# Take-apart robot set with toy drill

**Who and why**
- For children from three years who like to take things apart and rebuild them.
- We sell to a discount toy chain that reopens the price every year. The set must earn its margin at the first price and survive later cuts.

**The set**
- A humanoid robot that walks under power, with moving legs, forwards and backwards
- A battery toy drill, a hand screwdriver, bits, a toy gun and a sword
- Light and sound at the press of a button, also while the drill is in use

**Targets**
- 60,000 sets a year
- Factory cost at most €9.00 a set, without the box
- Robot 320 to 410 mm tall, at most 280 mm wide and 160 mm deep while walking; at most 1 kg with cells
- Drill at most 150 mm long without a bit
- At least four large pieces come off with the child's tools. A leg goes back on without looking inside.
- Walks at 50 mm/s or more on a smooth floor
- Drive on 3 V from AA cells (14.5 × 50.5 mm)
- Each hand holds a 35 g accessory from our range (round grip, 11 mm)

**Abuse and safety**
- EN 71-1: 90 N downward pull on a hand, 0.34 N m twist on the head
- 30 N sideways on a hand or a foot
- Take-apart screws survive 3 N m from an adult
- Holding a leg while it walks breaks nothing
- EN 62115: cells reached only with a tool, and cover screws stay with the cover
- Sound cells are fitted at the factory and still fresh after a year in the box
- Colours can't chip or rub off

**The maker**
- A plastics moulding shop with hand assembly
- Moulds open in one line with at most two side cores. There are no unscrewing moulds and no plastic welding.

---

## What the brief comes down to

At 1 kg the robot weighs 9.8 N. The hard cases are:

- a hand pulled with 90 N
- a foot pushed sideways with 30 N, which is 30 N × 176 mm = 5.3 N m at a hip 176 mm up
- a leg held still while the motor runs
- a screw turned with 3 N m

The cost aim pushes the other way: few bought parts and simple moulds.

## One motor for two toys

| Choice | Taken | Rejected, and why |
|---|---|---|
| Power | The drill's barrel is a module that also docks in the robot | A motor in each toy: a second motor, gear train, switch and set of contacts, against a €9.00 aim |
| Dock | Upright on the back, chuck down | Fore and aft: a 131 mm barrel behind the crank axis plus 56 mm of foot ahead is 187 mm, over the 160 mm limit |
| Cells in the barrel | Side by side behind the motor | End to end: about 50 mm longer, so the drill passes 150 mm |
| Walking | Crank, push rods and floor pads | Driven wheels: rotation must pass a hip that the child takes apart, then run down each leg |
| Large nuts | Two cemented halves | One-piece moulded thread: needs an unscrewing core |

Sound must work while the module is in the drill. The torso therefore has its own three AG13 cells (4.5 V), in a bay 21.8 mm long.

## From motor to crank

The motor is size 130: 3 V, 9,000 rpm, 3 mN m at stall. Four spur stages of 32:12 give 50.6 to 1, so the chuck turns at 178 rpm. The chuck's 12 mm hexagon socket takes a bit or the robot's input stub. In the pelvis, a crown gear and an idler train give another 2.4 to 1, so the crank turns at 74 rpm.

- **Needed:** lifting the robot on a 2.1 mm throw takes at most 9.8 N × 2.1 mm = 0.021 N m.
- **Available:** the resettable fuse and cells limit stall to 3 V / 3.7 Ω = 0.8 A of the motor's 1.3 A. The chuck then gives 3 mN m × 0.8/1.3 × 50.6 × 0.65 = 0.06 N m, and the crank 0.06 × 2.4 × 0.75 = 0.11 N m; 0.65 and 0.75 are assumed efficiencies.
- **Clutch between them:** a spring of about 8.5 N presses 35° ramps together at 5.8 mm radius. They slip at 8.5 × tan(35° + 8.5°) × 5.8 = 0.05 N m greased, and about 0.07 N m dry.

A held leg therefore makes the clutch click. With the crank square to the load, its pin then sees 0.07 N m / 2.1 mm = 33 N; near dead centre it can see more.

## Walking with one pin per leg

The two cranks stand 180° apart. Each pin runs 20 mm above the hip, in an upright slot in the thigh, and swings the leg by asin(2.1/20) = 6°. The same pin lifts and lowers a rod inside the leg. A rubber pad on the rod goes 1.3 mm below the foot's rollers, grips the floor and pushes. Reversing the motor reverses the walk.

At the floor the pad swings 18.5 mm each way, and it grips for 92% of that. Two legs give 4 × 18.5 × 0.92 = 68 mm per turn, or 84 mm/s at 74 rpm. A link 13 mm behind the leg's axis, parallel to it, keeps the sole level.

The rod is 3 × 4.6 mm ABS. Pinned only at its ends it would buckle at about 6 N, less than the robot's weight. Ribs in thigh and shank therefore guide it at three heights.

## Taking it apart, and putting a leg on blind

Five play screws release the chest armour, two shin guards and two legs. They have an 18 mm hexagon head, a 9 mm thread and 2.5 mm pitch. A screw leaves its nut after at most 5.8 turns, about 2 s with the drill.

The crank may have stopped anywhere. Its pin therefore has a bevelled tip about 2 mm across and the rod's eye an 11.4 mm mouth, which catches a pin 4.7 mm off centre. Comb slots in the thigh keep rod and link in line while the leg is off.

Each nut half carries three 140° ridges, so a pair bears on 2.3 turns. At 3 N m, with a friction of 0.28 under head and thread, the screw pulls roughly 800 N on 42 mm² of flank, about 20 MPa. Its own shank sees more: at the 7.2 mm thread root, round a 3.3 mm hollow, 25 MPa of pull and 20 MPa of twist make √(25² + 3 × 20²) = 43 MPa.

## Arms and head that hold a pose

Flanged journals are trapped between the torso shells, and O-rings give friction. A raised arm with its accessory centred on the fist asks 0.035 kg × 9.81 × 0.12 m + 0.065 kg × 9.81 × 0.06 m = 0.08 N m. The shoulder ring should hold about 0.3 N m, still to be tested.

The 90 N downward pull acts 53 mm outside the torso: at most 4.8 N m on 316 mm³ of journal, or 15 MPa. The ring's groove lies inboard of the flange, so the loaded journal isn't weakened. With 30 N sideways on a fist and the arm straight, the elbow's 9 × 11 mm tongue sees 30 × 75 / 149 = 15 MPa in plain bending, and more at its corners.

The fist's sleeve is slit into fingers that close 0.4 mm on an 11 mm grip.

## Materials and processes

Colour is in the plastic of each piece, so nothing can chip. At 60,000 sets, moulding pays for nearly everything. Most shells have 2 mm walls, at least 1° draft outside, and seats that open at the parting.

| Pieces | Material | Process and what it asks |
|---|---|---|
| Shells, hip axles, chuck, doors, knobs, emblem, tools, weapons, rod, link | ABS | Injection moulding; side cores only where a hole crosses the pull |
| Play screws | ABS | Parted along the axis; two side cores for cross and tip |
| Play nuts | ABS | Halves drawn square to the thread |
| Pinions, compound gears, idler, clutch disc, cranks | Acetal | Injection moulding |
| Crown, clutch and spindle gears | PA6 | Injection moulding; run against acetal |
| Eye lens; rollers; grip pads | PS; PP; TPE | Injection moulding |
| Crank shaft | 11SMnPb30 | Sawn 4 mm hexagon bar, ends and clip grooves turned |
| Clutch spring | Spring steel | Coiled |
| Plus contacts | Phosphor bronze | Stamped, bent, nickel plated |
| Pull strip | PP | Die cut from sheet |
| Effects board | FR4 | Populated board |

Motor, switch, speaker, lamp, fuse, minus springs, pins, O-rings and small screws are bought. All bearings are plain.

## Wires, assembly, service

Only the lamp's two wires cross a joint. They run through the neck's 7 mm bore and are tied to a post below it. Speaker and cell wires end in a keyed plug, with a loop long enough to lay the back beside the front.

The torso front lies face down and takes nut, button, board, head and arms. The back closes it with six screws. The gearbox goes in from below, and the pelvis shells close round it, the hip axles and the torso's hooks. Legs, forearms, guards and armour follow. Both cell doors have captive screws in brass inserts. A pull strip holds the effects circuit open until first use.

## Check against the brief

- **Size:** met. 365 mm tall (320 to 410), 248 mm wide (limit 280), 145 mm deep (limit 160) at full stride with the arms hanging; drill 136 mm (limit 150).
- **Mass:** estimated at 875 g with the module; to be weighed.
- **Take-apart pieces:** met, five against four asked. Blind refit of a leg: to be tested.
- **Speed:** 84 mm/s calculated without load or slip; to be tested.
- **3 V from AA cells:** met, two in series; the 29.6 × 55.9 × 14.8 mm bay takes two of 14.5 × 50.5 mm.
- **35 g in each hand:** to be tested, since it rests on ring friction and the fist's grip.
- **90 N and 30 N on a hand:** journal and tongue have margin; the whole arm is to be tested.
- **30 N on a foot:** to be tested, and the body's weakest spot. A 2 mm pelvis wall may reach about 44 MPa at the hip, close to what ABS bears, even with a web tying it to the rib behind. The pelvis's side walls are therefore 2.5 mm thick, grown outward until flush with the hip axle's face, which gives 44 × (2/2.5)² = 28 MPa in bending.
- **0.34 N m on the head:** the neck's stop takes 0.34 N m / 9.5 mm = 36 N; to be tested.
- **3 N m on screws:** not shown. The screw's shank, at about 43 MPa before the thread's notch, has no margin in ABS; it needs a thicker root or a stronger plastic. Nut flanks about 20 MPa; bits and heads to be tested.
- **Held leg:** the clutch slips below the motor's stall torque; endurance, and a leg held near the crank's dead centre, are to be tested.
- **EN 62115:** captive door screws are in place; the full standard is to be tested.
- **Fresh cells:** the strip opens the circuit; a year's storage is to be tested.
- **Colours:** met, no paint.
- **Cost:** not costed. The shared module, split nuts and plain bearings serve it, but material, bought parts, moulds and labour must be added up against €9.00 before release, and the room for later price cuts with them.
- **Moulds:** nothing is unscrewed or welded. Play screw, chuck, foot cover and torso back each take two side cores, the most allowed; the moulder is to confirm the other pieces.

I accept two trade-offs. The robot can't walk while its module is in the drill. The drill's 0.06 N m spins screws, but one tightened by hand must first be loosened by hand.

design.py (build123d, millimetres) builds the pieces and their assembly, and ends with product, the parts list, where each made piece names the folder of its shop programs. Part 1 of 4:

FILE: design.py
"""Take-apart toy robot with its drill, tools and weapons.

Shells lie as in their moulds: parting plane XY, pull along Z. In the robot's shells Y is the height above the floor.
"""

import math
from functools import cache, partial
from itertools import accumulate, combinations

from build123d import *


# ---------------------------------------------------------------- moulding
WALL = 2.0
RIB = 1.2
DRAFT = 1.0  # degrees, on walls
CORE_DRAFT = 0.6  # degrees, on ribs, bosses and bores
PLAY = 0.3  # on the diameter of a moulded bearing
GAP = 0.2  # between moulded faces that pass each other
TIGHT, SNUG = 0.08, 0.02  # interference of a moulded press fit; of one on a steel pin
NIP = 0.04  # of what a hand screws down or pushes home
DEEP = 80  # beyond every shell
SCREW_D, SCREW_LONG = 2.6, 8  # shell screws
PILOT_D, CLEAR_D, BOSS_D, WELL_D, SPIGOT = 2.1, 2.9, 5.0, 5.6, 1.0
SEAT = SPIGOT + 1.6  # a shell screw's head bears this far from the parting
PEG_D, PEG_LONG, BOND = 2.6, 3.3, 0.1  # pegs that are cemented into the other half, and the room for the cement

# ---------------------------------------------------------------- axes
CROWN_Z, NECK_Z = 365, 295
SHOULDER_Z, SHOULDER_X = 284, 53
ELBOW_Z, ELBOW_X = 232, 84
FOREARM_SPLAY, ELBOW_BENT, ELBOW_RANGE, NECK_RANGE = 19, 18, 80, 45
HIP_Z, LEG_X, KNEE_Z, ANKLE_Z = 176, 49, 112, 36
CRANK_Z, THROW = 196, 2.1
LINK_Y = 13  # the parallel link runs this far behind the leg's axis
DOCK_Y, DOCK_Z = 48, 204.5  # the chuck's mouth, when the module stands in the back

# ---------------------------------------------------------------- friction pivots of neck and shoulders
RING_BORE, RING_CORD, RING_GROOVE = 11, 2, 2.6  # squeezed by a quarter, the ring holds about 0.3 N m; a raised arm with its weapon asks 0.08
PIVOT_D, PIVOT_LONG, PIVOT_BORE, PIVOT_FLANGE, PIVOT_END = 13.7, 4.4, 7, 17, 7
SHOULDER_D, SHOULDER_FLANGE, SHOULDER_RING = 15, 18.6, 9.1
SHOULDER_END = SHOULDER_RING + RING_GROOVE / 2 + 1.3
NECK_LUG, NECK_LUG_WIDE, NECK_STOP = 17, 7, 2.4

# ---------------------------------------------------------------- head
CHIN_Z, COLLAR_D = 299, 22
HEAD_SCREWS = [(-8, 312), (8, 312), (0, 346)]
LENS_PEGS, LENS_THICK = [(-7, 334), (7, 334)], 1.4
LAMP_AT, LAMP_H = (0, 329), 19

# ---------------------------------------------------------------- play screws, and the hexagon of the tools
BOLT_FLATS, BOLT_HEAD, BOLT_D, BOLT_LONG, BOLT_PITCH, BOLT_ROOT, BOLT_TURNS = 18, 9, 9, 24, 2.5, 7.2, 9
CROSS_LONG, CROSS_WIDE, CROSS_DEEP, BOLT_POCKET = 13, 3.4, 7, 22
SOCKET_D, DEEP_POCKET = 23.2, 23.6  # the socket bit's nose, and the pockets at hips and shins that it enters
NUT_FLATS, NUT_HIGH, NUT_DEEP = 13, 9, 9.6  # how far under the head the nut begins; its flanks then bear as the head seats
HIP_NUT_FLATS, HIP_NUT_DEEP = 11.6, NUT_DEEP + BOLT_PITCH  # an octagon, cemented into the hip axle from inside
NUT_RIDGES, NUT_ARC, NUT_KEY = 3, 140, (1.5, 3.5)  # in each half; the keys that line the halves up, from the middle
DRIVE_FLATS, DRIVE_PLAY, DRIVE_DEEP = 12, 0.2, 11

# ---------------------------------------------------------------- torso
WAIST_Z, BACK_H = 209.2, 23
CHEST_BOLT, CHEST_SEAT = (0, 283), 40
CHEST_NUT = CHEST_SEAT - NUT_DEEP
TORSO_SCREWS = [(side * x, z) for x, z in ((32, 285), (38, 254), (21, 224)) for side in (-1, 1)]
BUTTON_AT, BUTTON_TOP, BUTTON_FLANGE, BUTTON_TRAVEL = (0, 251), 43.5, 29, 1
EMBLEM_PEGS, EMBLEM_THICK = [(-14, 268), (14, 268)], 2.2
BOARD_SIZE, BOARD_THICK, BOARD_H, BOARD_HOLE_X = (44, 26), 1.6, 21, 13.5
BACK_PLUG, LAMP_PLUG, PLUG_PITCH, PLUG_WIDE, SOCKET_HIGH, PLUG_HIGH = (12, -9), (-9, 8), 2, 4.5, 6, 8  # JST PH, of four and of two poles
TAB_SWITCH, TAB_SWITCH_SIZE = (16, 8), (8, 9, 13.4)  # it stands on the board's underside and through the torso's wall
BOARD_PADS = {use: [(x + k * PLUG_PITCH, y) for k in poles] for use, (x, y), poles in (  # plus first
    ("cells", BACK_PLUG, (1.5, -1.5)), ("speaker", BACK_PLUG, (0.5, -0.5)), ("lamp", LAMP_PLUG, (0.5, -0.5)), ("tab", TAB_SWITCH, (1, -1)))}
DOME_AT, DOME_D, DOME_HIGH, DOME_STROKE, DOME_PEG_D, DOME_PEG_Y = (0, 0.5), 7, 5, 0.6, 1.2, 4.2  # on the board; the rubber takes the rest of the button's travel
SPEAKER_AT, SPEAKER_D, SPEAKER_H = (0, 269), 27, 19
STRIP_Z, STRIP_H, STRIP_WIDE, STRIP_THICK, STRIP_TIP, STRIP_END, STRIP_DISC, STRIP_PULL = BUTTON_AT[1] + TAB_SWITCH[1], 32.4, 6.5, 1, -13.5, -75, 20, 100
STRIP_SLOT = (-39, -25)  # in the armour
TIE_AT, TIE_POST, TIE_H, WIRE_D = (0, 268), 4, 9, 0.9  # the lamp's wires are tied to a post below the neck
CHEEK_X, CHEEK_H = 17.2, 57  # the dock's cheeks

# ---------------------------------------------------------------- cell bays
AA_D, AA_LONG = 14.3, 50.3
COIN_D, COIN_HIGH = 11.6, 5.4  # AG13, LR44
LEAF_THICK, LEAF_WIDE, LEAF_TAG, LEAF_BARB = 0.3, 6, 3, 0.15
LEAF_RADIUS, LEAF_BENDS, LEAF_FOOT, LEAF_ROOT, LEAF_ARM, LEAF_TAIL = 0.6, (20, 50), 4, 2.5, 3.8, 2.6
PLUS_REACH, MINUS_REACH = 1.65, 3.95  # from the bay's ends to the cells; the spring at the minus end is 7.5 long when free
DOOR_THICK, DOOR_LAP, DOOR_TAB, DOOR_SINK, DOOR_SLIDE = 1.6, 1.4, 9, 2.3, 2
DOOR_SCREW_D, DOOR_SCREW, DOOR_NECK, DOOR_HOLE = 2.5, 5, (1.8, 2), 2.1  # the thread is wound through the door's hole once; then the neck turns free in it, and the screw stays with the door
INSERT_D, INSERT_LONG, INSERT_BOSS = 3.5, 4, 6.4
BAY_FLOOR = 1.4
COIN_BAY = (COIN_D + 0.6, 3 * COIN_HIGH + PLUS_REACH + MINUS_REACH, COIN_D + 0.6)  # wide, long, deep
AA_BAY = (2 * AA_D + 1, AA_LONG + PLUS_REACH + MINUS_REACH, AA_D + 0.5)
COIN_BAY_Z, COIN_DOOR_H = 240, 23.4

# ---------------------------------------------------------------- pelvis
PELVIS_X, PELVIS_BOTTOM, PELVIS_TOP, DRUM_R, RUMP_X, RUMP_H = 32, 164, 209, 12, 21, 65.5
PELVIS_SCREWS = [(-22.3, 180), (22.3, 180)]
CRADLE_X, CRADLE_THICK = 26, 1.6  # the rib that carries the gear case and backs the hip axle
HIP_WEB_Z = 186  # between the flanges of hip axle and crank, a web ties the side wall to that rib
HIP_WALL = 2.5  # the side walls grow outward, flush with the hip axles' faces; with 30 N on a foot they see 28 MPa, and 2 mm would see 44

# ---------------------------------------------------------------- pelvis gearbox, with places as (y, z)
CROWN_MODULE, INPUT_TEETH, CROWN_TEETH = 0.8, 12, 24
SPUR_MODULE, LAY_TEETH, IDLER_TEETH, CLUTCH_TEETH = 1, 20, 28, 24
BACKLASH = 0.2  # modules, on each wheel
CRANK_AT, LAY_AT = (0, CRANK_Z), (DOCK_Y, 182)
SPUR_X0, SPUR_X1, HUB_X = -12.8, -8.2, 6
CASE_X, CASE_WALL, CASE_NECK_D, CASE_NECK_X, CASE_TOP = 17, 1.6, 14, 27.9, 204
CASE_SCREWS = [(-11, 183), (36.3, 172.5), (12.5, 206.3)]
TAIL_X, TAIL_HIGH = 5, 3.6
AXLE_D, AXLE_LONG = 3, 30
SHAFT_FLATS, SHAFT_LONG, SHAFT_LEAD = 4, 56, 3.6
CLIP_X, CLIP_D, CLIP_THICK, CLIP_GROOVE = -SPUR_X0, 3.2, 0.6, 0.65  # DIN 6799 clips keep the spring's force within the shaft
CRANK_HUB_D, CRANK_HUB_X, CRANK_GRIP, CRANK_PIN_D, CRANK_PIN_X = 10, 13.7, 7, 6, 54.5
CRANK_FLANGE_D, CRANK_FLANGE_X = 16.4, 29.7  # it runs between the gear case's neck and the pelvis's wall, which keeps the crank on when a leg is off
CLUTCH_D, CLUTCH_DOGS, CLUTCH_RISE, CLUTCH_FLANK, CLUTCH_FACE, CLUTCH_BACK = 15, 6, 1.2, 55, SPUR_X0 + 2.2, -4
SPRING_WIRE, SPRING_D, SPRING_COILS, SPRING_FREE, SPRING_SEAT = 0.8, 8, 9, 21.5, CLIP_X - 1
INPUT_FLANGE = (198.8, 202.2)

# ---------------------------------------------------------------- legs; places are (y, z)
STUB_ROOT, STUB_D, STUB_X, LINK_PIN_D, LINK_PIN_X, LINK_PIN_LONG = 15.4, 12.7, 55.5, 4.4, 52.9, 26
AXLE_BAND, LUG_HIGH, LUG_WALL = 4.7, 6.8, 1.5  # a box on the stub carries the link's pin
FUNNEL_D, FUNNEL_DEEP, FUNNEL_LAND, PIN_TIP_D = 11.4, 4, 1.2, 2  # on the pad rod's eye; it catches a pin that is 4.7 off, and the most is 4.5
COMB_Z, ANKLE_STOP = 144, 7.5  # with the leg off, the comb keeps rod and link in line, and the ankle's stops keep the link's eye within 1.7 of its pin
ANKLE_FACE, ANKLE_PIN_LONG = 20.6, 36
THIGH_SCREWS, SHANK_SCREWS = [(-10, 141), (-10.5, 191), (12, 191)], [(-2, KNEE_Z), (-3, 62)]
THIGH_END, SHANK_END, KNEE_D, ANKLE_D, FORK = 123, 46.5, 21, 22, 13.6
ROD_THICK, ROD_Y, ROD_WIDE, LINK_WIDE, ROD_END = 3, 5.3, 4.6, 5, 5
PAD_BITE, PAD_SIZE = 1.3, (9.6, 7.6, 8)  # the pad goes PAD_BITE below the rollers, and takes the weight off them; both pads are drawn squeezed by that much
SHIN_BOLT_Z, SHIN_SEAT, SHIN_RIM = 85, -25.5, 14
SHIN_NUT = SHIN_SEAT + NUT_DEEP

# ---------------------------------------------------------------- feet; places are (x, y)
SOLE_Z, SOLE_LOW, TOWER_TOP = 4.9, 1.8, 42.5
FOOT_WALL = 2.5  # the covers carry the ankles
ROLLER_D, ROLLER_LONG, ROLLER_Y, ROLLER_AXLE = 12, 24, (-43, 47), (2, 32)
SOLE_SCREWS, SOLE_CUP = [(side * 17, y) for y in (-22, 17) for side in (-1, 1)], 1.6  # the heads lie in cups, above the sole's rim

# ---------------------------------------------------------------- arms; the forearm's places run from the elbow
ARM_SCREWS, FOREARM_SCREWS, FIST_PEGS = [(79, 271), (84, 253)], [(3, -14), (1, -39)], [(9, -59.5), (3, -79)]
GUARD_PEG_D, SHOULDER_PEG, FOREARM_PEG = 5, (80, 299), (-1, -24)
KEY_PEG_D, SHOULDER_KEY, FOREARM_KEY = 3.8, (82, 286), (7, -31)  # a second peg keeps each guard from turning
SHOULDER_CAP = (14, 96)  # the ring on the outside of the shoulder: across, and how far out
SHOULDER_PLATE, FOREARM_PLATE = 19.5, 16.5
SHOULDER_FLOOR, FOREARM_FLOOR, FLOOR_THICK = 7, 6.5, 1.4  # each guard's peg is screwed to the floor of its socket from inside
ELBOW_D, ELBOW_AXLE_D, ELBOW_RING, TONGUE_WIDE, TONGUE_THICK = 19, 9.7, 7, 9, 11  # the ring holds about 0.14 N m; forearm and weapon ask 0.04
WRIST, FIST_HOLE, GRIP_D = -52, (0, -68), 11
FIST_NIP, FIST_SLIT = 0.4, (1.2, 10.5)  # the hole's sleeve is slit into fingers, which close by that much on a grip and hold it with about 12 N

# ---------------------------------------------------------------- drive module: Y runs back from the chuck's mouth, X is up in the drill
CHUCK_D, CHUCK_LONG = 21, 14
JOURNAL_D, CHUCK_FLANGE, TAIL_FLATS = 9, (13, 16.6, 18.1), 5  # the flange keeps the chuck in when a bit is pulled
GEAR_MODULE, PINION_TEETH, WHEEL_TEETH, GEAR_SHIFT = 0.5, 12, 32, 0.25  # four stages, 50.6 to 1
GEARS_Y, STAGE, PINION_LONG, WHEEL_LONG = 20.2, 3.5, 4, 2.4
TAIL_BEARING = 2.5  # the first gear is longer by the room for the rib that carries the spindle pin's end
STAGE_Y = [GEARS_Y + k * STAGE + TAIL_BEARING * (k == 3) for k in range(4)]  # the third, second and first gear, and the motor's pinion
PIN_D, LAY_PIN, SPINDLE_PIN, GEAR_BORE = 2, (16.3, 24), (16.4, 16), 2.08  # where each pin begins, and its length
MOTOR_Y, MOTOR_SIZE, MOTOR_SHAFT, MOTOR_BOSS, MOTOR_FLAT = 40.5, (20, 15, 25), 7.3, 1.6, 0.6  # size 130
SWITCH_AT, SWITCH_SIZE, SWITCH_THROW, LEVER_TOP = (14.6, 80), (4.2, 13, 7), 2, 5.4
SLIDER_SIZE, SLIDER_NECK = (14, 7), (4.8, 3.8)
SLIDER_STEPS = (2.3, 3.45, 6.4, 8.2)  # above the switch's middle: the foot's two faces, and the cap's
SWITCH_PINS = (-3.6, -1.2, 1.2, 3.6)
BARREL_SCREWS = [(-17.5, 41.5), (14.2, 50), (15.4, 94.5)]
STUD_AT, STUD_WIDE, STUD_LONG, STUD_BITE, STUD_RAMP = (-16, 61), 4.6, 6, 0.8, 35  # square flanks hold the module in its seat; ramps let it slide in and out along its axis
LATCH_LONG, LATCH_WIDE, LATCH_SLIT = 14, 6, 1.2  # each stud stands on a tongue, which gives way at 6.5 N and 1.2% of strain; 17 N slides the module out
HOOK_AT, HOOK_THICK, HOOK_DEEP = -12, 2.4, 2  # a ledge across the drill enters a groove in the module's tail, and holds it down
BARREL_END, BAY_TOP, AA_CENTRE = 131, 17, (-4.8, 98.2)

# ---------------------------------------------------------------- drill grip: X runs back from the chuck's mouth, Y is up
GRIP_FOOT, BED, CHEEK_FRONT = -101, -24.3, 55
GRIP_SCREWS = [(98, -33), (107, -58), (96, -91), (123, -91)]

# ---------------------------------------------------------------- hand tools and weapons
HANDLE_D, HANDLE_LONG, FLUTES, FERRULE_D, FERRULE_LONG, FERRULE_SPIGOT, FERRULE_KEY = 28, 60, 8, 22, 18, 3, 4
SHANK_LONG, BIT_LONG, BIT_COLLAR = 19, 47, 16
GUN_PEGS, GUN_GRIP_Y, GUN_LONG = [(0, 14), (-8, 62), (4, 100)], 24, 148
SWORD_GRIP, SWORD_LONG = 32, 150


# ---------------------------------------------------------------- outlines and plain solids
def slope(degrees):
    return math.tan(math.radians(degrees))


def polar(radius, degrees, centre=(0, 0)):
    return (centre[0] + radius * math.cos(math.radians(degrees)), centre[1] + radius * math.sin(math.radians(degrees)))


def flipped(points):
    return tuple((-p[0], *p[1:]) for p in reversed(points))


def whole(half):
    """A symmetric outline from its right half."""
    return (*half, *(p for p in flipped(half) if p[0]))


def paired(*outlines):
    return [*outlines, *map(flipped, outlines)]


def oblong(x0, x1, y0, y1):
    return ((x0, y0), (x1, y0), (x1, y1), (x0, y1))


def hexagon(flats, turn=0, centre=(0, 0)):
    return tuple(polar(flats / math.sqrt(3), turn + 60 * k, centre) for k in range(6))


def octagon(flats):
    return tuple(polar(flats / 2 / math.cos(math.radians(22.5)), 45 * k) for k in range(8))


def dot(at, d):
    return tuple(polar(d / 2, 22.5 + 45 * k, at) for k in range(8))


def inset(points, by):
    """The outline with each side moved in by that much."""
    way = math.copysign(1, sum(a[0] * b[1] - b[0] * a[1] for a, b in zip(points, (*points[1:], points[0]))))
    moved = []
    for before, here, after in zip((points[-1], *points), points, (*points[1:], points[0])):
        n, m = (Vector(a[1] - b[1], b[0] - a[0]).normalized() * way for a, b in ((before, here), (here, after)))
        moved.append(tuple(Vector(*here) + (n + m) * (by / (1 + n.dot(m))))[:2])
    return tuple(moved)


def stroke(*line, wide=1.1):
    """The outline of a band along a line of points."""
    ways = [Vector(a[1] - b[1], b[0] - a[0]).normalized() for a, b in zip(line, line[1:])]
    steps = [(n + m) * (wide / 2 / (1 + n.dot(m))) for n, m in zip([ways[0], *ways], [*ways, ways[-1]])]
    left, right = ([(p[0] + side * s.X, p[1] + side * s.Y) for p, s in zip(line, steps)] for side in (1, -1))
    return (*left, *reversed(right))


def ring_of(points, z):
    return Wire.make_polygon([(x, y, z) for x, y in points])


def prism(points, z0, z1, draft=0.0):
    """The outline at z0, drawn to z1; it narrows by the draft, or widens by a negative one."""
    if not draft:
        return Solid.extrude(Face(ring_of(points, z0)), (0, 0, z1 - z0))
    low, high = ([(x, y, z) for x, y in outline] for outline, z in ((points, z0), (inset(points, abs(z1 - z0) * slope(draft)), z1)))
    sides = [(low[k - 1], low[k], high[k], high[k - 1]) for k in range(len(low))]
    return Solid(Shell([Face(Wire.make_polygon(corners)) for corners in (low, high, *sides)])).fix()


def post(at, d, z0, z1, draft=0.0):
    """A round post or hole along Z, d across at z0; it narrows to z1 by the draft."""
    base, long = Plane((*at, z0), z_dir=(0, 0, z1 - z0)), abs(z1 - z0)
    return Solid.make_cone(d / 2, d / 2 - long * slope(draft), long, base) if draft else Solid.make_cylinder(d / 2, long, base)


def slotted(at, wide, long, z0, z1, draft=0.0):
    """A slot along Y, long between its centres."""
    ends = [[(*polar(wide / 2, turn + a, (at[0], at[1] + way * long / 2)), z0) for a in (0, 90, 180)] for way, turn in ((1, 0), (-1, 180))]
    face = Face(Wire([Edge.make_three_point_arc(*end) for end in ends] + [Edge.make_line(ends[k][2], ends[1 - k][0]) for k in (0, 1)]))
    return Solid.extrude_taper(face, (0, 0, z1 - z0), draft) if draft else Solid.extrude(face, (0, 0, z1 - z0))


def turned(profile, origin=(0, 0, 0), axis=(0, 0, 1)):
    """A solid of revolution from (radius, length) points."""
    face = Face(Wire.make_polygon([(r, 0, z) for r, z in profile]))
    return Plane(origin, z_dir=axis) * Solid.revolve(face, 360, Axis.Z)


def drum(steps, origin, axis):
    """Cylinders (d, from, to) in a row on an axis in the parting plane, without draft."""
    return turned([(0, steps[0][1]), *((d / 2, z) for d, a, b in steps for z in (a, b)), (0, steps[-1][2])], origin, axis)


def spool(steps, origin, axis, lean=2):
    """The same with coned shoulders, so that it draws square to its axis."""
    def shoulder(z, inner, outer, way):
        return [(inner / 2, z), *([] if inner else [(1, z)]), (outer / 2, z + way * (outer - inner) / 2 * slope(lean))]

    profile = []
    for before, after in zip([(0, 0, 0), *steps], [*steps, (0, steps[-1][2], 0)]):
        profile += shoulder(after[1], before[0], after[0], 1) if after[0] > before[0] else shoulder(after[1], after[0], before[0], -1)[::-1]
    return turned(profile, origin, axis)


def across(profile, x0, x1, draft=0.0):
    """An outline of (y, z) points drawn along X."""
    return Plane.YZ * prism(profile, x0, x1, draft)


def along(profile, y0, y1, draft=0.0):
    """An outline of (x, z) points drawn along Y."""
    return Plane.XZ * prism(profile, -y0, -y1, draft)


def notch(outline, high):
    """A gap in a rim or rib, open toward the parting."""
    return prism(outline, -2, high, DRAFT)


def fused(first, *others):
    return first.fuse(*others) if others else first


def listed(shape):
    return list(shape.solids()) if shape else []


def upper(shape):
    """What lies above the parting."""
    return shape.split(Plane.XY, Keep.TOP)


def under(*shapes):
    """The same on the other side of the parting."""
    return [s.mirror(Plane.XY) for s in shapes]


# ---------------------------------------------------------------- skins: skin() is the outside, skin(wall) the room in it
def curve_through(rows, count=240):
    """Fine rows on curves that pass through the given ones and never overshoot them."""
    steps = [math.hypot(b[0] - a[0], max(abs(v - u) for u, v in zip(a[1:4], b[1:4]))) for a, b in zip(rows, rows[1:])]
    rates = [[(v - u) / h for u, v in zip(a, b)] for a, b, h in zip(rows, rows[1:], steps)]
    slopes = [rates[0], *([2 * p * q / (p + q) if p * q > 0 else 0 for p, q in zip(a, b)] for a, b in zip(rates, rates[1:])), rates[-1]]
    starts, fine = [0, *accumulate(steps)], []
    for i in range(count + 1):
        s = starts[-1] * i / count
        k = max(j for j in range(len(steps)) if starts[j] <= s)
        t, h = (s - starts[k]) / steps[k], steps[k]
        fine.append([(1 + 2 * t) * (1 - t) ** 2 * a + t * (1 - t) ** 2 * h * p + t * t * (3 - 2 * t) * b + t * t * (t - 1) * h * q
                     for a, b, p, q in zip(rows[k], rows[k + 1], slopes[k], slopes[k + 1])])
    return fine


@cache
def lofted(rows, wall=0.0, sections=25):
    """A smooth half body along Y through rows (y, x0, x1, height, fullness); fullness 0.55 is an ellipse, 1 nearly square."""
    fine = curve_through(rows)
    if wall:  # the outlines move square to themselves
        first, last, pick = fine[0][0], fine[-1][0], min if wall > 0 else max
        outer, fine = fine, []
        for row in outer:
            y = first + wall + (row[0] - first) * (1 - 2 * wall / (last - first))
            near = [(r, math.copysign(math.sqrt(max(wall**2 - (r[0] - y) ** 2, 0)), wall)) for r in outer if abs(r[0] - y) <= abs(wall) + 1e-6]
            fine.append([y, -pick(-r[1] - w for r, w in near), pick(r[2] - w for r, w in near), pick(r[3] - w for r, w in near), row[4]])
    wires, foot = [], -0.5 if wall else 0
    for k in range(sections):
        y, x0, x1, high, full = fine[k * (len(fine) - 1) // (sections - 1)]
        lean, rise = slope(1.5) * (1 - 2 * k / (sections - 1)), 3 * full * (high - foot)
        points = [Vector(x0, y, foot), Vector((x0 + x1) / 2, y + lean * (high - foot), high), Vector(x1, y, foot)]
        ways = [Vector(slope(2), lean, 1) * rise, Vector(1.5 * full * (x1 - x0), 0, 0), Vector(slope(2), -lean, -1) * rise]
        wires.append(Wire([Edge.make_spline(points, ways, parameters=[0, 1, 2], scale=False), Edge.make_line(points[2], points[0])]))
    return Solid.make_loft(wires)


@cache
def faceted(outline, crown, wall=0.0, wider=0.0):
    """A half body of flat facets: the outline with draft, roofed by the planes that the crown's points (x, y, height) span."""
    points, roofs = [Vector(*p) for p in crown], []
    for a, b, c in combinations(points, 3):
        normal = (b - a).cross(c - a)
        if abs(normal.Z) > 0.02 * normal.length > 0:
            normal = normal.normalized() * math.copysign(1, normal.Z)
            if all((p - a).dot(normal) < 1e-6 for p in points) and all((normal - r.z_dir).length > 1e-6 for r in roofs):
                roofs.append(Plane(a - normal * wall, z_dir=normal))
    body = prism(inset(outline, wall - wider), -0.5 if wall else 0, max(p.Z for p in points) + 3, DRAFT)
    for roof in roofs:
        if any((Vector(v) - roof.origin).dot(roof.z_dir) > 1e-4 for v in body.vertices()):
            body = min(body.split(roof, Keep.ALL), key=lambda s: min((Vector(v) - roof.origin).dot(roof.z_dir) for v in s.vertices()))
    return body


def smooth(*rows):
    return partial(lofted, rows)


def smooth_even(*rows):
    """Rows (y, half width, height, fullness) of a body that is the same left and right."""
    return smooth(*((y, -half, half, high, full) for y, half, high, full in rows))


def facets(outline, *crown):
    return partial(faceted, tuple(outline), crown)


def facets_even(half, *crown):
    return facets(whole(half), *whole(crown))


def mirrored(skin):
    return lambda wall=0.0: skin(wall).mirror(Plane.YZ)


def column(outline, z0, z1, draft):
    """A prism with draft, which has its outline halfway up."""
    return prism(inset(outline, -(z1 - z0) / 2 * slope(draft)), z0, z1, draft)


def top_of(skin):
    return skin().bounding_box(optimal=False).max.Z + 3.5


def raised(skin, outlines, high):
    """Panels that stand that high on a skin."""
    return [s for outline in outlines for s in listed(skin(-high) & column(outline, 0, top_of(skin), CORE_DRAFT))]


def sunk(skin, outlines, deep):
    """What panels or lines that deep take out of a skin."""
    return listed(fused(*(column(outline, -0.2, top_of(skin), -CORE_DRAFT) for outline in outlines)) - skin(deep))


def windows(outlines, level):
    """Openings that have their outlines at that level, and widen outward."""
    return [column(outline, level - 40, level + 40, -CORE_DRAFT) for outline in outlines]


def room(skins, *kept, wall=WALL):
    """The hollow of the skins, less the bosses and ribs that stand in it."""
    hollow = fused(*(skin(wall) for skin in skins))
    return hollow.cut(*kept) if kept else hollow


# ---------------------------------------------------------------- fastenings between two halves
def bosses(spots):
    return [post(at, BOSS_D, -SPIGOT, DEEP, -CORE_DRAFT) for at in spots]


def spigots(spots):
    return [post(at, BOSS_D - 0.4, 1, -SPIGOT, DRAFT) for at in spots]


def pilots(spots, deep=SCREW_LONG + 1, mouth=-SPIGOT):
    """Holes for tapping screws, each with a lead-in."""
    return [turned([(0, -1), (SCREW_D / 2, -1), (SCREW_D / 2, 0), (PILOT_D / 2, 0.4), (PILOT_D / 2 - deep * slope(CORE_DRAFT), deep), (0, deep)], (*at, mouth)) for at in spots]


def well_walls(spots):
    return [post(at, WELL_D + 2 * RIB, -1, DEEP, -CORE_DRAFT) for at in spots]


def wells(spots):
    """Pockets for the screws' heads, with a socket for the other half's spigot."""
    socket, clear, well = (BOSS_D - 0.2) / 2, CLEAR_D / 2, WELL_D / 2
    profile = [(0, -1), (socket + 0.3, -1), (socket + 0.3, 0), (socket, 0.3), (socket, SPIGOT), (clear, SPIGOT), (clear, SEAT), (well, SEAT), (well + DEEP * slope(CORE_DRAFT), DEEP), (0, DEEP)]
    return [turned(profile, (*at, 0)) for at in spots]


def pegs(spots):
    r = PEG_D / 2
    return [turned([(0, 1), (r, 1), (r, 0.4 - PEG_LONG), (r - 0.4, -PEG_LONG), (0, -PEG_LONG)], (*at, 0)) for at in spots]


def sockets(spots, deep=PEG_LONG + 1):
    """They guide on their first PEG_LONG, and have draft beyond."""
    r, land = (PEG_D + BOND) / 2, PEG_LONG - 0.3
    return [turned([(0, -1), (r, -1), (r, land), (r - (deep - land) * slope(DRAFT), deep), (0, deep)], (*at, 0)) for at in spots]


def webs(wide, *lines, foot=0):
    """They tie bosses to the wall beside them, so that no slit is left between."""
    return [prism(stroke(*line, wide=wide), foot, DEEP, -CORE_DRAFT) for line in lines]


def rib(x0, x1, y0, y1, foot=-1, top=DEEP):
    """A rib in a shell's hollow, that thick at its free edge."""
    return prism(oblong(x0, x1, y0, y1), foot, top, -CORE_DRAFT)


def mirror_of(part, plane=Plane.YZ):
    with BuildPart() as twin:
        add(part.mirror(plane))
    return twin.part


# ---------------------------------------------------------------- head
FACE = smooth_even((CHIN_Z, 14, 24, 0.6), (303, 19, 27, 0.55), (312, 24, 28, 0.52), (324, 26, 29, 0.5), (334, 26.5, 31, 0.5), (344, 25.5, 29, 0.5), (353, 22, 22, 0.55), (358, 15, 13, 0.55), (360, 7, 6, 0.55))
SKULL = smooth_even((CHIN_Z, 14, 13, 0.6), (303, 19, 17, 0.55), (312, 24, 20.5, 0.52), (324, 26, 22, 0.5), (334, 26.5, 22.3, 0.5), (344, 25.5, 21, 0.5), (353, 22, 17, 0.55), (358, 15, 12, 0.55), (360, 7, 6, 0.55))
CREST_HALF = ((0, 339), (9.5, 342), (9.5, 360), (7, CROWN_Z), (0, CROWN_Z))
CREST = facets_even(CREST_HALF, (0, 356, 34), (0, 339, 31), (9.5, 343, 28), (9.5, 355, 24), (4, 362, 22), (7, 365, 9))
NAPE = facets_even(CREST_HALF, (4, 339, 23), (4, 350, 22.5), (5, 360, 17), (7, 365, 7), (9.5, 345, 20.5))
MUZZLE = facets_even(((0, 299.4), (10, 299.4), (18, 312), (16, 319), (7, 321), (0, 322.5)), (0, 319, 34), (0, 299, 31), (7, 316, 32.5), (6, 299, 30), (18, 313, 23), (10, 299, 26.5), (0, 323, 30), (16, 319, 23))
EAR = facets(((17, 317), (27, 320), (28, 334), (29, 350), (23, 354), (17, 346)), (20, 320, 13), (20, 346, 13), (28, 322, 7), (29, 350, 3.5), (23, 354, 7))
BROW = whole(((0, 327), (10, 331), (12.5, 338), (21, 345), (21, 352), (9, 343), (0, 336)))
GEM = whole(((0, 336.8), (6.5, 342.5), (3, 350), (0, 353)))
GEM_DIMPLE = (0, 346)
EYE = ((4, 324.5), (12, 324.5), (17.5, 327.5), (18, 332.5), (12, 329.5))
CHEEK = ((8, 314), (14, 317), (16.5, 312.5), (12.5, 304), (7, 301))
TEMPLE = ((11, 346.5), (19.5, 353), (11, 356))
GRILLE = [stroke((-5, z + 2.5), (0, z), (5, z + 2.5), wide=1.1) for z in (303, 307, 311, 315)]

# ---------------------------------------------------------------- torso, armour and pelvis
CHEST = smooth_even((200, 37, 30, 0.85), (215, 37.5, 30, 0.8), (228, 40, 33, 0.72), (243, 47, 37, 0.64), (258, 55, 40, 0.6), (272, 57.5, 42, 0.6), (283, 57.5, 41, 0.62), (291, 56.5, 36, 0.66), (296, 55.5, 28, 0.72), (298, 54.5, 22, 0.78))
PAD = smooth((288, 24, 39, 34.5, 0.7), (294, 23, 50, 34.5, 0.62), (301, 28, 53, 29, 0.6), (309, 33, 52, 18, 0.6), (314, 37, 49, 9, 0.65), (316, 40, 47, 4, 0.7))
TORSO_SIDES = ((WAIST_Z, 27), (218, 29), (232, 35), (245, 43), (260, 51), (274, SHOULDER_X), (287, SHOULDER_X), (NECK_Z, 52))
BREAST = smooth_even(*((z, x, h, k) for (z, x), (h, k) in zip(TORSO_SIDES, ((22, 0.8), (24, 0.75), (29, 0.7), (32.5, 0.62), (35, 0.58), (36.5, 0.58), (33.5, 0.62), (22, 0.75)))))
BACK = smooth_even(*((z, x, BACK_H - 2 * (z < 220), 0.9) for z, x in TORSO_SIDES))
EMBLEM = whole(((0, 233), (8, 233), (19, 251), (18, 262), (25, 272), (22, 283), (19, 281), (8, 266.5), (0, 266.5)))
EMBLEM_PANELS = [whole(((0, 260), (11, 260), (17.5, 267), (17, 276), (9.5, 263.5), (0, 263.5))), whole(((0, 239), (5, 239), (14, 252), (11, 258.8), (0, 258.8)))]
BUTTON = whole(((0, 243.5), (8.5, 253), (6.5, 257), (0, 257)))
VENTS = [((28, 281), (36, 286), (36, 290), (28, 285.5)), ((38.5, 287), (44, 290), (44, 293), (38.5, 291)), ((30, 273.5), (35, 277), (35, 282), (30, 279)), ((37.5, 278.5), (42.5, 281.5), (42.5, 286.5), (37.5, 283.5)),
         ((45, 283), (49, 285.5), (49, 290), (45, 288)), ((27, 264.5), (36, 270.5), (36, 275), (28, 269.5)), ((42, 267), (50, 272), (50, 276), (42, 271))]
BELLY_GAP = whole(((0, 190), (36, 190), (32, 209.5), (26, 210), (27, 217), (24, 220), (26, 226), (19, 231), (14, 236), (0, 236)))
CHEST_PANELS = [((14, 239), (19, 233), (25, 235), (33, 249), (27, 254.5), (21, 251)), ((20.5, 257), (23, 256), (23, 262.5), (26.2, 268.2), (24.8, 269.2), (20, 261.5)), ((27.5, 221), (33, 212), (34.5, 226), (40, 243), (36, 249), (27.5, 233))]
CHEST_LINES = [stroke((37, 265), (44, 264.5), (51, 269)), stroke((14, 290), (20, 287), (25, 287)), dot((22.5, 284.8), 2), stroke((29, 253.5), (41, 252.5))]
PAD_LINE = stroke((32, 295), (35, 302), (40.5, 305.5))
ABS_PLATES = [whole(((0, 212), (9, 212), (11, 214), (10, 219), (0, 219))), whole(((0, 220), (7, 220), (10, 228), (0, 228))), whole(((0, 229), (11, 229), (13, 235), (0, 235))), *paired(((11, 221), (17, 221), (20, 226), (12, 227)))]
ABS_LINES = [stroke((-5, 219.4), (-3.5, 215.5), (3.5, 215.5), (5, 219.4)), stroke((-7.5, 228.4), (-5.5, 223.5), (5.5, 223.5), (7.5, 228.4))]
WAIST_LINES = paired(*(oblong(x, x + 1, 210.5, 215) for x in (13, 15.5, 18, 20.5)))
BACK_PANELS = paired(((23, 262), (31, 262), (45, 272), (45, 279), (23, 279)), ((22, 232), (27, 232), (33, 248), (22, 256)))
BACK_LOUVRES = paired(*(oblong(25, x, z, z + 2) for x, z in ((31, 264.5), (36, 268), (40, 271.5), (40, 275))))  # the sound gets out beside the docked module
BELT = facets_even(((0, 199), (31.5, 199), (31.5, PELVIS_TOP), (0, PELVIS_TOP)), (24, 209, 27), (26, 206, 29), (24, 199, 28), (31.5, 209, 20), (31.5, 199, 19))
APRON = facets_even(((0, 168), (13, 168), (22, 178), (26, 190), (27, 204), (0, 204)), (19, 204, 27.5), (12, 180, 27), (9, 168, 22), (27, 204, 21), (26, 188, 16), (22, 178, 15), (13, 168, 16))
BUCKLE_AT = (0, 195.5)
COD = facets_even(((0, 167), (11, 167), (11, 178), (6, 190), (0, 190)), (4, 185, 33), (8.5, 167, 31), (6, 190, 28), (11, 178, 27), (11, 167, 27))
HAUNCH_CROWN = whole(((24, 170, 30), (24, 204, 30), (32, 164, 23), (32, 209, 23)))
RUMP = facets(oblong(-RUMP_X, RUMP_X, PELVIS_BOTTOM, PELVIS_TOP), *whole(((19, 168, RUMP_H), (19, 205, RUMP_H), (21, 164, RUMP_H - 2), (21, 209, RUMP_H - 2))))


def pelvis_half(wall):
    """Half the pelvis's width; only the outside has the thicker side walls."""
    return PELVIS_X if wall else PELVIS_X + HIP_WALL - WALL


def haunch(wall=0.0):
    half = pelvis_half(wall)
    return faceted(oblong(-half, half, PELVIS_BOTTOM, PELVIS_TOP), HAUNCH_CROWN, wall)


def hip_block(wall=0.0):
    """The pelvis between the thighs: it ends below in a drum about the hips' axis."""
    roll = Rot(0, 90, 0) * slotted((0, HIP_Z + 30), 2 * (DRUM_R - wall), 60, -DEEP, DEEP)
    half = pelvis_half(wall)
    sides = prism(inset(oblong(-half, half, PELVIS_BOTTOM - 3, PELVIS_TOP), wall), -0.5 if wall else 0, 2 * DRUM_R, DRAFT)
    return (roll & sides).solid()

# ---------------------------------------------------------------- gear case
CASE = facets(((-15.4, 189.6), (-6.4, 180.6), (18, 170.8), (36, 167.8), (54, 167.8), (62.3, 176), (62.3, CASE_TOP), (36.5, CASE_TOP), (33, 206.2), (20, 206.2), (6.4, 211.4), (-6.4, 211.4), (-15.4, 202.4)),
              (0, 0, CASE_X), (1, 0, CASE_X), (0, 1, CASE_X))

# ---------------------------------------------------------------- legs and feet
THIGH_SIDES = ((THIGH_END, -16, 21.5), (134, -20, 22), (148, -22, 23), (160, -22, 23), (HIP_Z, -21, 22), (194, -18, 20), (202, -15.5, 16.5), (207, -9, 9))
THIGH_OUT = smooth(*((*side, h, k) for side, (h, k) in zip(THIGH_SIDES, ((16, 0.7), (18.5, 0.68), (20, 0.66), (19.5, 0.68), (16.5, 0.8), (13.5, 0.85), (11.5, 0.85), (7, 0.8)))))
THIGH_IN = smooth(*((*side, h, k) for side, (h, k) in zip(THIGH_SIDES, ((16, 0.7), (18.5, 0.68), (19.5, 0.7), (16.3, 0.85), (16.2, 0.95), (16.2, 0.95), (15.5, 0.9), (13, 0.85)))))
THIGH_LINES = [stroke((3, 161), (-14.5, 136), (-5, 125.5)), stroke((6, 159), (-11, 136.5), (-2.5, 126.5)), ((-26, 174), (-18, 156), (-16.5, 141), (-19.5, 131), (-26, 131))]
THIGH_NUB = whole(((0, -1.5), (4.2, -1.5), (4.2, 1.5), (3, 3.4), (1.2, 4.2), (0, 4.2)))
THIGH_RIBS = [((y, z), (19, z + 5), (19, z + 7.4), (y + 1.2, z + 2)) for y, z in ((-3, 129.5), (-7, 135), (-3.5, 141.5), (1, 148))]
SHANK = smooth((SHANK_END, -12, 21, 16, 1), (56, -14, 21, 16, 0.95), (70, -17, 23, 16.5, 0.8), (SHIN_BOLT_Z, -19, 24, 17, 0.75), (98, -18, 23, 16.5, 0.75), (KNEE_Z, -16, 21.5, 15.5, 0.8), (THIGH_END - 0.05, -14, 20.5, 14, 0.8))
CUFF = smooth_even((42, 19, 31, 0.76), (52, 22, 35.5, 0.7), (64, 24.5, 39, 0.6), (76, 28, 42, 0.52), (88, 28.5, 43, 0.5), (100, 28, 42, 0.5))
KNEE_CAP = facets_even(((0, 92), (11, 95), (23, 108), (24, 117), (15, 127), (0, 138)), (6, 110, 54.5), (6, 126, 54.5), (0, 138, 50), (0, 94, 50), (15, 127, 47), (15, 105, 47.5), (24, 117, 37), (23, 108, 37), (11, 95, 45))
KNEE_WING = facets(((3, 93), (12, 90), (25, 100), (27, 106), (19, 114), (3, 102)), (8, 97, 47.5), (3, 102, 47.5), (19, 114, 37), (12, 90, 43), (27, 106, 37), (25, 100, 34), (22, 107, 41))
KNEE_GEM = whole(((0, 104), (6.5, 110), (6.5, 126), (0, 131)))
KNEE_DIMPLE = (0, 107.5)
KNEE_RIM = whole(((0, 99.5), (11.5, 107), (11.5, 127), (0, 136)))
KNEE_SPOT = ((17.5, 111), (22, 112), (22.5, 116.5), (17.5, 121))
CHEVRONS = [whole(((0, z), (7.5, z + 6.5), (7.5, z + 11), (0, z + 4.5))) for z in (49, 57)]
FOOT_OUTLINE = whole(((0, -56), (17, -56), (28, -44), (29, -20), (26, 8), (27, 34), (19, 60), (0, 60)))
FOOT = facets(FOOT_OUTLINE, *whole(((13, -26, 20), (13, 24, 20), (14, -50, 13), (17, -56, 7), (28, -44, 8), (29, -20, 10), (27, 34, 9), (15, 54, 14), (19, 60, 8))))
INSTEP = facets_even(((0, -46), (15, -46), (24, -30), (22, -11.6), (0, -11.6)), (13, -11.6, 33), (13, -17, 31), (10, -30, 22.5), (10, -46, 12), (22, -11.6, 16), (24, -30, 10))
HEEL = facets_even(((0, 13), (20, 13), (22, 30), (14, 42), (0, 42)), (12, 13, 27), (12, 27, 26), (20, 13, 15), (22, 30, 11), (12, 42, 12))
TOWER = facets(oblong(-FORK + 0.1, FORK - 0.1, -13.5, 21), *whole(((13, -7, TOWER_TOP - SOLE_Z), (13, 17, TOWER_TOP - SOLE_Z), (13, -13.5, 33), (13, 21, 35))))
AXLE_PLUG = (*(polar(8.1, a) for a in range(105, 256, 30)), (0, -8.1), (17.5, -5.5), (17.5, 5.5), (0, 8.1))

# ---------------------------------------------------------------- arms
UPPER_ARM = smooth((242.2, 73, 95, 7.5, 0.65), (247, 69, 97, 11, 0.62), (253, 65.5, 98.5, 15, 0.62), (262, 63, 99, 18, 0.64), (272, 62.5, 97, 17.5, 0.66), (280, 62, 92, 15, 0.75), (292, 62, 90, 14.5, 0.8), (301, 63, 88, 13, 0.8), (305, 67, 84, 8, 0.8))
BICEP_PANELS = [((77, 268), (84, 266), (87, 270), (82, 278), (78, 278)), ((78, 261), (90, 259), (90, 264), (79, 265)), ((79, 255.5), (90, 254), (90, 257.8), (78, 259.8))]
BICEP_LINES = [stroke((85, 279), (92, 266), (92, 250)), stroke((74, 277), (72, 264), (76, 251)), *(stroke((93.2, z), (101, z + 3)) for z in (253, 258, 263))]
FOREARM = smooth((WRIST, -9, 11, 9.5, 0.8), (-40, -11.5, 13, 12, 0.75), (-27, -13, 14, 13, 0.72), (-15, -12.5, 13, 11.5, 0.72), (-8, -10.5, 10.5, 8.5, 0.75), (-2, -8, 7, 6, 0.75))
FOREARM_LINES = [stroke((-15, v - 2), (-7, v + 1)) for v in (-44, -39, -34, -29)]
SHOULDER_GUARD = facets(((60, 293), (74, 288), (77, 278), (92, 275), (108, 266), (113, 277), (106, 292), (94, 308), (78, 316), (67, 314), (60, 311)),
                        (62, 296, SHOULDER_PLATE), (78, 278, SHOULDER_PLATE), (94, 280, SHOULDER_PLATE), (90, 303, SHOULDER_PLATE), (70, 311, SHOULDER_PLATE), (108, 266, 13), (113, 277, 10), (106, 292, 13), (78, 316, 16))
SHOULDER_FIN = facets(((59.5, 304), (75, 305), (75, 322), (63, 333), (59.5, 331)), (59.5, 304, 19), (75, 305, 18), (59.5, 331, 17), (75, 322, 16))
SHOULDER_WING = facets(((70, 308), (91, 294), (102, 296), (104, 311), (81, 324), (70, 326)), (72, 310, 14), (100, 298, 12), (104, 311, 9), (72, 326, 10))
SHOULDER_INLAY = ((85, 284), (92, 282), (104, 274), (105, 279), (97, 294), (91, 298), (89, 291))
SHOULDER_HOLES = [(78.5, 319), (98, 307)]
FIN_INLAY = ((63, 312), (67.5, 316), (68, 319), (63.5, 325))
FOREARM_GUARD = facets(((-8, -51), (18, -51), (22, -45), (22, -25), (28, -4), (26, 6), (19, 2), (7, -10), (-6, -13), (-12, -18), (-12, -36)),
                       (-12, -18, FOREARM_PLATE), (-12, -36, FOREARM_PLATE), (8, -40, FOREARM_PLATE), (12, -16, FOREARM_PLATE), (-8, -51, 13.5), (14, -51, 12.5), (22, -45, 9), (22, -25, 10), (28, -4, 9), (26, 6, 10), (19, 2, 14))
FOREARM_BANDS = [((-10, -34), (-6, -33), (3, -42), (15, -37), (15, -41.5), (2, -47), (-3, -43)), ((9, -11.5), (11.5, -13), (20, -3.5), (18, -1.5))]
FOREARM_VENTS = [stroke((16.5, v), (24, v + 3), wide=1.4) for v in (-41, -37, -33, -29, -25)]
FIST = facets(((-13, WRIST - 0.4), (-16.5, -66), (-13, -79), (-6, -86), (13, -85), (17, -71), (15, WRIST - 0.4)), (-11, -54, 15.5), (-14, -66, 15.5), (-5, -84, 15.5), (11, -83, 15.5), (12, -54, 15.5), (17, -71, 11), (15, -52, 12), (13, -86, 12), (-16.5, -66, 13), (-13, -79, 12), (-6, -86, 13))
FINGER_LINES = [stroke(polar(7.5, a, FIST_HOLE), polar(24, a, FIST_HOLE)) for a in (145, 172, 205, 250, 300)] + [oblong(9, 11.5, v, v + 1.5) for v in (-74, -70.5, -67, -63.5)] + [dot((6.5, -58), 1.8)]

# ---------------------------------------------------------------- drill and weapons
BARREL = smooth((CHUCK_LONG + 0.3, -17, 13.5, 13.5, 0.6), (20, -21.5, 15, 15, 0.62), (28, -23, 16.5, 15.8, 0.68), (40, -24, 18, 16.2, 0.75), (58, -24, 20, 16.4, 0.8), (80, -23.8, 20.5, 16.4, 0.85),
                (105, -23.6, 19.5, 16.2, 0.88), (122, -23.6, 17.5, 15.8, 0.9), (BARREL_END, -23.4, 16.5, 15, 0.9))
BAY_PAD = facets(oblong(-22.8, 13, 55.5, BARREL_END - 0.7), (0, 0, BAY_TOP), (1, 0, BAY_TOP), (0, 1, BAY_TOP))
BARREL_SCALES = [((7.5, y), (13, y + 1.5), (13.5, y + 7), (8, y + 9)) for y in (44, 55)]
BARREL_LINES = [stroke((-26, 24), (20, 27)), stroke((2, 37), (22, 42)), stroke((-26, 40), (-8, 36.5), (0.5, 36.8))]
CRADLE = smooth((-38, 98, 128, 18, 0.85), (-31, 62, 133.5, 21.5, 0.9), (-23, 52, 135.5, 23.5, 0.95), (-12, 51, 135.5, 24, 0.95), (-3, 63, 135.5, 23.5, 0.95), (4, 92, 135.5, 22.5, 0.95), (7, 116, 135, 21.5, 0.95))
HANDGRIP = smooth((GRIP_FOOT, 83, 135, 19, 0.8), (-90, 83, 134, 18.5, 0.75), (-80, 89, 130, 15, 0.7), (-68, 94, 125, 13.5, 0.65), (-53, 89, 122, 14, 0.65), (-41, 80, 120, 14.5, 0.7), (-29, 71, 120, 14.5, 0.72))
CHIN = facets(((48, -25), (52, -31), (64, -37), (90, -39), (90, -25)), (50, -25, 8), (54, -31, 7), (90, -25, 9.5), (90, -39, 8), (64, -37, 6.5))
BADGE = ((78, -17), (92, -7), (119, -3), (122, -22), (104, -25))
GRIP_LOOP = stroke((104, -99.5), (104, -94), (106.5, -91), (112, -91), (114.5, -94), (114.5, -99.5))
GRIP_PANEL = ((112, -42), (121, -41), (126, -78), (114, -74), (109, -58))
GUN_STOCK = facets(((-4, 0), (6, 0), (10, 30), (13, 66), (12, 112), (4, 124), (-9, 122), (-14, 106), (-20, 82), (-19, 62), (-9, 28)),
                   (-2, 2, 6), (4, 2, 6), (-10, 62, 12), (4, 62, 12), (-8, 106, 12), (3, 106, 12), (-20, 82, 7), (-19, 62, 7), (13, 66, 8), (12, 112, 8), (-9, 122, 7), (4, 124, 7))
GUN_POD = smooth((66, 6, 15, 5, 0.6), (74, 4, 19, 8, 0.6), (100, 4, 20, 8.5, 0.6), (112, 4, 19, 8, 0.6), (117, 6, 15, 5, 0.6))
GUN_VENTS = [((-9, y), (1, y + 2), (1, y + 7), (-9, y + 5)) for y in (64, 73, 82)] + [((-8, 96), (-2, 98), (-2, 114), (-8, 112)), oblong(-1.5, 2.5, 3, 10)]
BLADE = facets_even(((0, SWORD_GRIP + 20), (10, SWORD_GRIP + 20), (11, 125), (3, SWORD_LONG), (0, SWORD_LONG)), (0, 50, 2.1), (0, 135, 2.1), (11, 50, 0.8), (11, 125, 0.8), (3, SWORD_LONG, 0.8))
HILT = whole(((0, 29), (9, 29), (12, 35), (18, 37), (19, 46), (19, 52), (16, 66), (14.2, 66), (12, 52), (7, 58), (0, 64)))


# ---------------------------------------------------------------- head
def pivot_steps(collar_d, collar_long):
    """Along the pivot from the wall that carries it: collar, journal with the ring's groove, flange."""
    land = (PIVOT_LONG - RING_GROOVE) / 2
    return [(collar_d, -collar_long, -GAP), (PIVOT_D, -GAP, land), (RING_BORE, land, PIVOT_LONG - land), (PIVOT_D, PIVOT_LONG - land, PIVOT_LONG + GAP), (PIVOT_FLANGE, PIVOT_LONG + GAP, PIVOT_END)]


def neck():
    return upper(spool(pivot_steps(COLLAR_D, CHIN_Z + 1.5 - NECK_Z), (0, NECK_Z, 0), (0, -1, 0)))


def neck_bore():
    return spool([(COLLAR_D - 2 * WALL, -8, -2), (PIVOT_BORE, -2, 12)], (0, NECK_Z, 0), (0, -1, 0))


def make_head_front():
    skins = [FACE, CREST, MUZZLE, EAR, mirrored(EAR)]
    with BuildPart() as head:
        add([skin() for skin in skins] + [neck()])
        add(raised(FACE, [BROW, *paired(TEMPLE)], 1.5))
        add(raised(CREST, [GEM], 1) + raised(MUZZLE, paired(CHEEK), 0.8))
        add(sunk(MUZZLE, GRILLE, 0.5) + sunk(CREST, [dot(GEM_DIMPLE, 1.8)], -0.5), mode=Mode.SUBTRACT)
        add(room(skins, *bosses(HEAD_SCREWS), *(post(at, PEG_D, 24.9, DEEP) for at in LENS_PEGS)), mode=Mode.SUBTRACT)
        add(spigots(HEAD_SCREWS))
        add([neck_bore(), *windows(paired(EYE), 20), *pilots(HEAD_SCREWS, 20)], mode=Mode.SUBTRACT)
    return head.part


def make_head_back():
    skins = [SKULL, NAPE, EAR, mirrored(EAR)]
    lug_z = NECK_Z - PIVOT_END + GAP
    with BuildPart() as head:
        add([skin() for skin in skins] + [neck()])
        add(prism(oblong(-NECK_LUG_WIDE / 2, NECK_LUG_WIDE / 2, lug_z, lug_z + 2.1), 5, NECK_LUG, CORE_DRAFT))
        add(sunk(SKULL, [stroke((-14, z + 3), (0, z), (14, z + 3)) for z in (320, 326, 332)], 0.5), mode=Mode.SUBTRACT)
        add(room(skins, *well_walls(HEAD_SCREWS)), mode=Mode.SUBTRACT)
        add([neck_bore(), *wells(HEAD_SCREWS)], mode=Mode.SUBTRACT)
    return mirror_of(head.part, Plane.XY)


def make_eye_lens():
    plate = whole(((0, 323.5), (13, 323.5), (18.4, 327), (18.8, 334), (12, 337.5), (0, 337.5)))
    with BuildPart() as lens:
        add(FACE(WALL + 0.1) & column(plate, 8, 36, CORE_DRAFT))
        add([FACE(0.7) & column(inset(eye, 0.3), 8, 36, CORE_DRAFT) for eye in paired(EYE)])
        add(FACE(WALL + 0.1 + LENS_THICK) - post(LAMP_AT, 5.6, LAMP_H, DEEP, -CORE_DRAFT), mode=Mode.SUBTRACT)
        add([post(LAMP_AT, 3 + BOND, 0, LAMP_H + 5.5), *(post(at, PEG_D + BOND, 0, DEEP) for at in LENS_PEGS)], mode=Mode.SUBTRACT)
    return lens.part


# ---------------------------------------------------------------- cell bays and doors: the origin is the middle of the floor, the cells lie along Y
def door_outline(bay):
    wide, long = bay[0] / 2 + DOOR_LAP, bay[1] / 2
    return whole(((0, -long - DOOR_TAB), (4, -long - DOOR_TAB), (4, -long - DOOR_LAP), (wide, -long - DOOR_LAP), (wide, long - GAP), (0, long - GAP)))


def door_tab(bay):
    return oblong(-4, 4, -bay[1] / 2 - DOOR_TAB, -bay[1] / 2 - DOOR_LAP)


def door_screw(bay):
    return (0, -bay[1] / 2 - (DOOR_TAB + DOOR_LAP) / 2)


def row_place(x):
    """Its Y runs from the row's minus end to its plus end."""
    return Pos(x, 0, 0) * Rot(0, 0, 180 * (x > 0))


def contact_place(bay, x, pole):
    """Against the end wall; pole is 1 for plus, -1 for minus."""
    return row_place(x) * Pos(0, pole * bay[1] / 2, 0) * Rot(0, 0, 90 + 90 * pole)


def cell_place(bay, x, d, along_row=0.0):
    return row_place(x) * Pos(0, MINUS_REACH - bay[1] / 2 + along_row, d / 2) * Rot(-90, 0, 0)


def slid(outline, bay):
    """The room for a door's outline, which slides to hook in."""
    return [(x, y - DOOR_SLIDE if y < -bay[1] / 2 - DOOR_LAP - 1e-6 else min(y, bay[1] / 2)) for x, y in inset(outline, -GAP)]


def bay_walls(bay):
    wide, long, deep = bay
    tub = prism(inset(oblong(-wide / 2, wide / 2, -long / 2, long / 2), -1.4), -BAY_FLOOR, deep + 6, -CORE_DRAFT)
    boss = (*(polar(INSERT_BOSS / 2, a, door_screw(bay)) for a in range(180, 361, 30)), (INSERT_BOSS / 2, -long / 2 - 1), (-INSERT_BOSS / 2, -long / 2 - 1))
    ledges = [prism(inset(slid(outline, bay), -1.3), z - 1.3, deep + 6, -CORE_DRAFT) for outline, z in ((door_outline(bay), deep), (door_tab(bay), deep - DOOR_SINK))]
    return [tub, *ledges, prism(boss, deep - DOOR_SINK - INSERT_LONG - 1.2, deep + 6, -CORE_DRAFT)]


def bay_hollows(bay, rows):
    wide, long, deep = bay
    well = prism(oblong(-wide / 2, wide / 2, -long / 2, long / 2), 0, deep + 8, -CORE_DRAFT)
    recess = [prism(slid(door_outline(bay), bay), deep, deep + 8, -DRAFT), prism(slid(door_tab(bay), bay), deep - DOOR_SINK, deep + 0.5, -CORE_DRAFT)]
    catches = [prism(outline, -BAY_FLOOR - 1, deep - 0.2, CORE_DRAFT) for outline in paired(oblong(wide / 2 - 2.8, wide / 2 + 0.3, long / 2 - 1.2, long / 2 + 2))]
    slots = [contact_place(bay, x, pole) * prism(oblong(-LEAF_TAG / 2, LEAF_TAG / 2, 0, LEAF_THICK - SNUG), -BAY_FLOOR - 1, 0) for x in rows for pole in (1, -1)]
    return [well, *recess, post(door_screw(bay), INSERT_D, deep, deep - DOOR_SINK - INSERT_LONG), *catches, *slots]


def door(bay):
    wide, long = bay[0] / 2, bay[1] / 2
    hook = ((long - 2, 0.5), (long - 2, -1.5), (long + 1.1, -1.5), (long + 1.6, -1), (long + 1.6, -0.35), (long - GAP, -0.35), (long - GAP, 0.5))
    with BuildPart() as lid:
        add([prism(door_outline(bay), 0, DOOR_THICK), prism(door_tab(bay), 0, -DOOR_SINK, DRAFT), *(across(hook, side * (wide - 2.3), side * (wide - 0.3)) for side in (-1, 1))])
        add([post(door_screw(bay), DOOR_HOLE, -3, 3), post(door_screw(bay), 2 * DOOR_SCREW_D + GAP, DOOR_THICK - DOOR_SINK, 3)], mode=Mode.SUBTRACT)
        add([prism(oblong(-4, 4, y, y + 1), DOOR_THICK - 0.4, 3) for y in (-2.5, 0, 2.5)], mode=Mode.SUBTRACT)
    return lid.part


def tag_edge():
    """One side of a contact's solder tag, from its tip up: the barb bites into the end of its slot."""
    tag = LEAF_TAG / 2
    return ((tag - 0.3, -LEAF_FOOT), (tag, -BAY_FLOOR), (tag + LEAF_BARB, -BAY_FLOOR / 2), (tag, -BAY_FLOOR / 2 + 0.2), (tag, 0), (LEAF_WIDE / 2, 0))


def make_cell_contact():
    """The plus contact stands in the floor by its solder tag, and bows from the end wall toward the cell."""
    middle, (out, back) = LEAF_RADIUS + LEAF_THICK / 2, LEAF_BENDS
    with BuildPart() as contact:
        with BuildSketch(Plane.YZ):
            with BuildLine():
                foot = Line((LEAF_THICK / 2, -LEAF_FOOT), (LEAF_THICK / 2, LEAF_ROOT))
                knee = JernArc(foot @ 1, foot % 1, middle, -out)
                arm = Line(knee @ 1, knee @ 1 + (knee % 1) * LEAF_ARM)
                bow = JernArc(arm @ 1, arm % 1, middle, back)
                Line(bow @ 1, bow @ 1 + (bow % 1) * LEAF_TAIL)
            trace(line_width=LEAF_THICK)
        extrude(amount=LEAF_WIDE / 2, both=True)
        add([along(outline, -1, 1) for outline in paired((*tag_edge(), (LEAF_WIDE, 0), (LEAF_WIDE, -LEAF_FOOT)))], mode=Mode.SUBTRACT)
    return contact.part
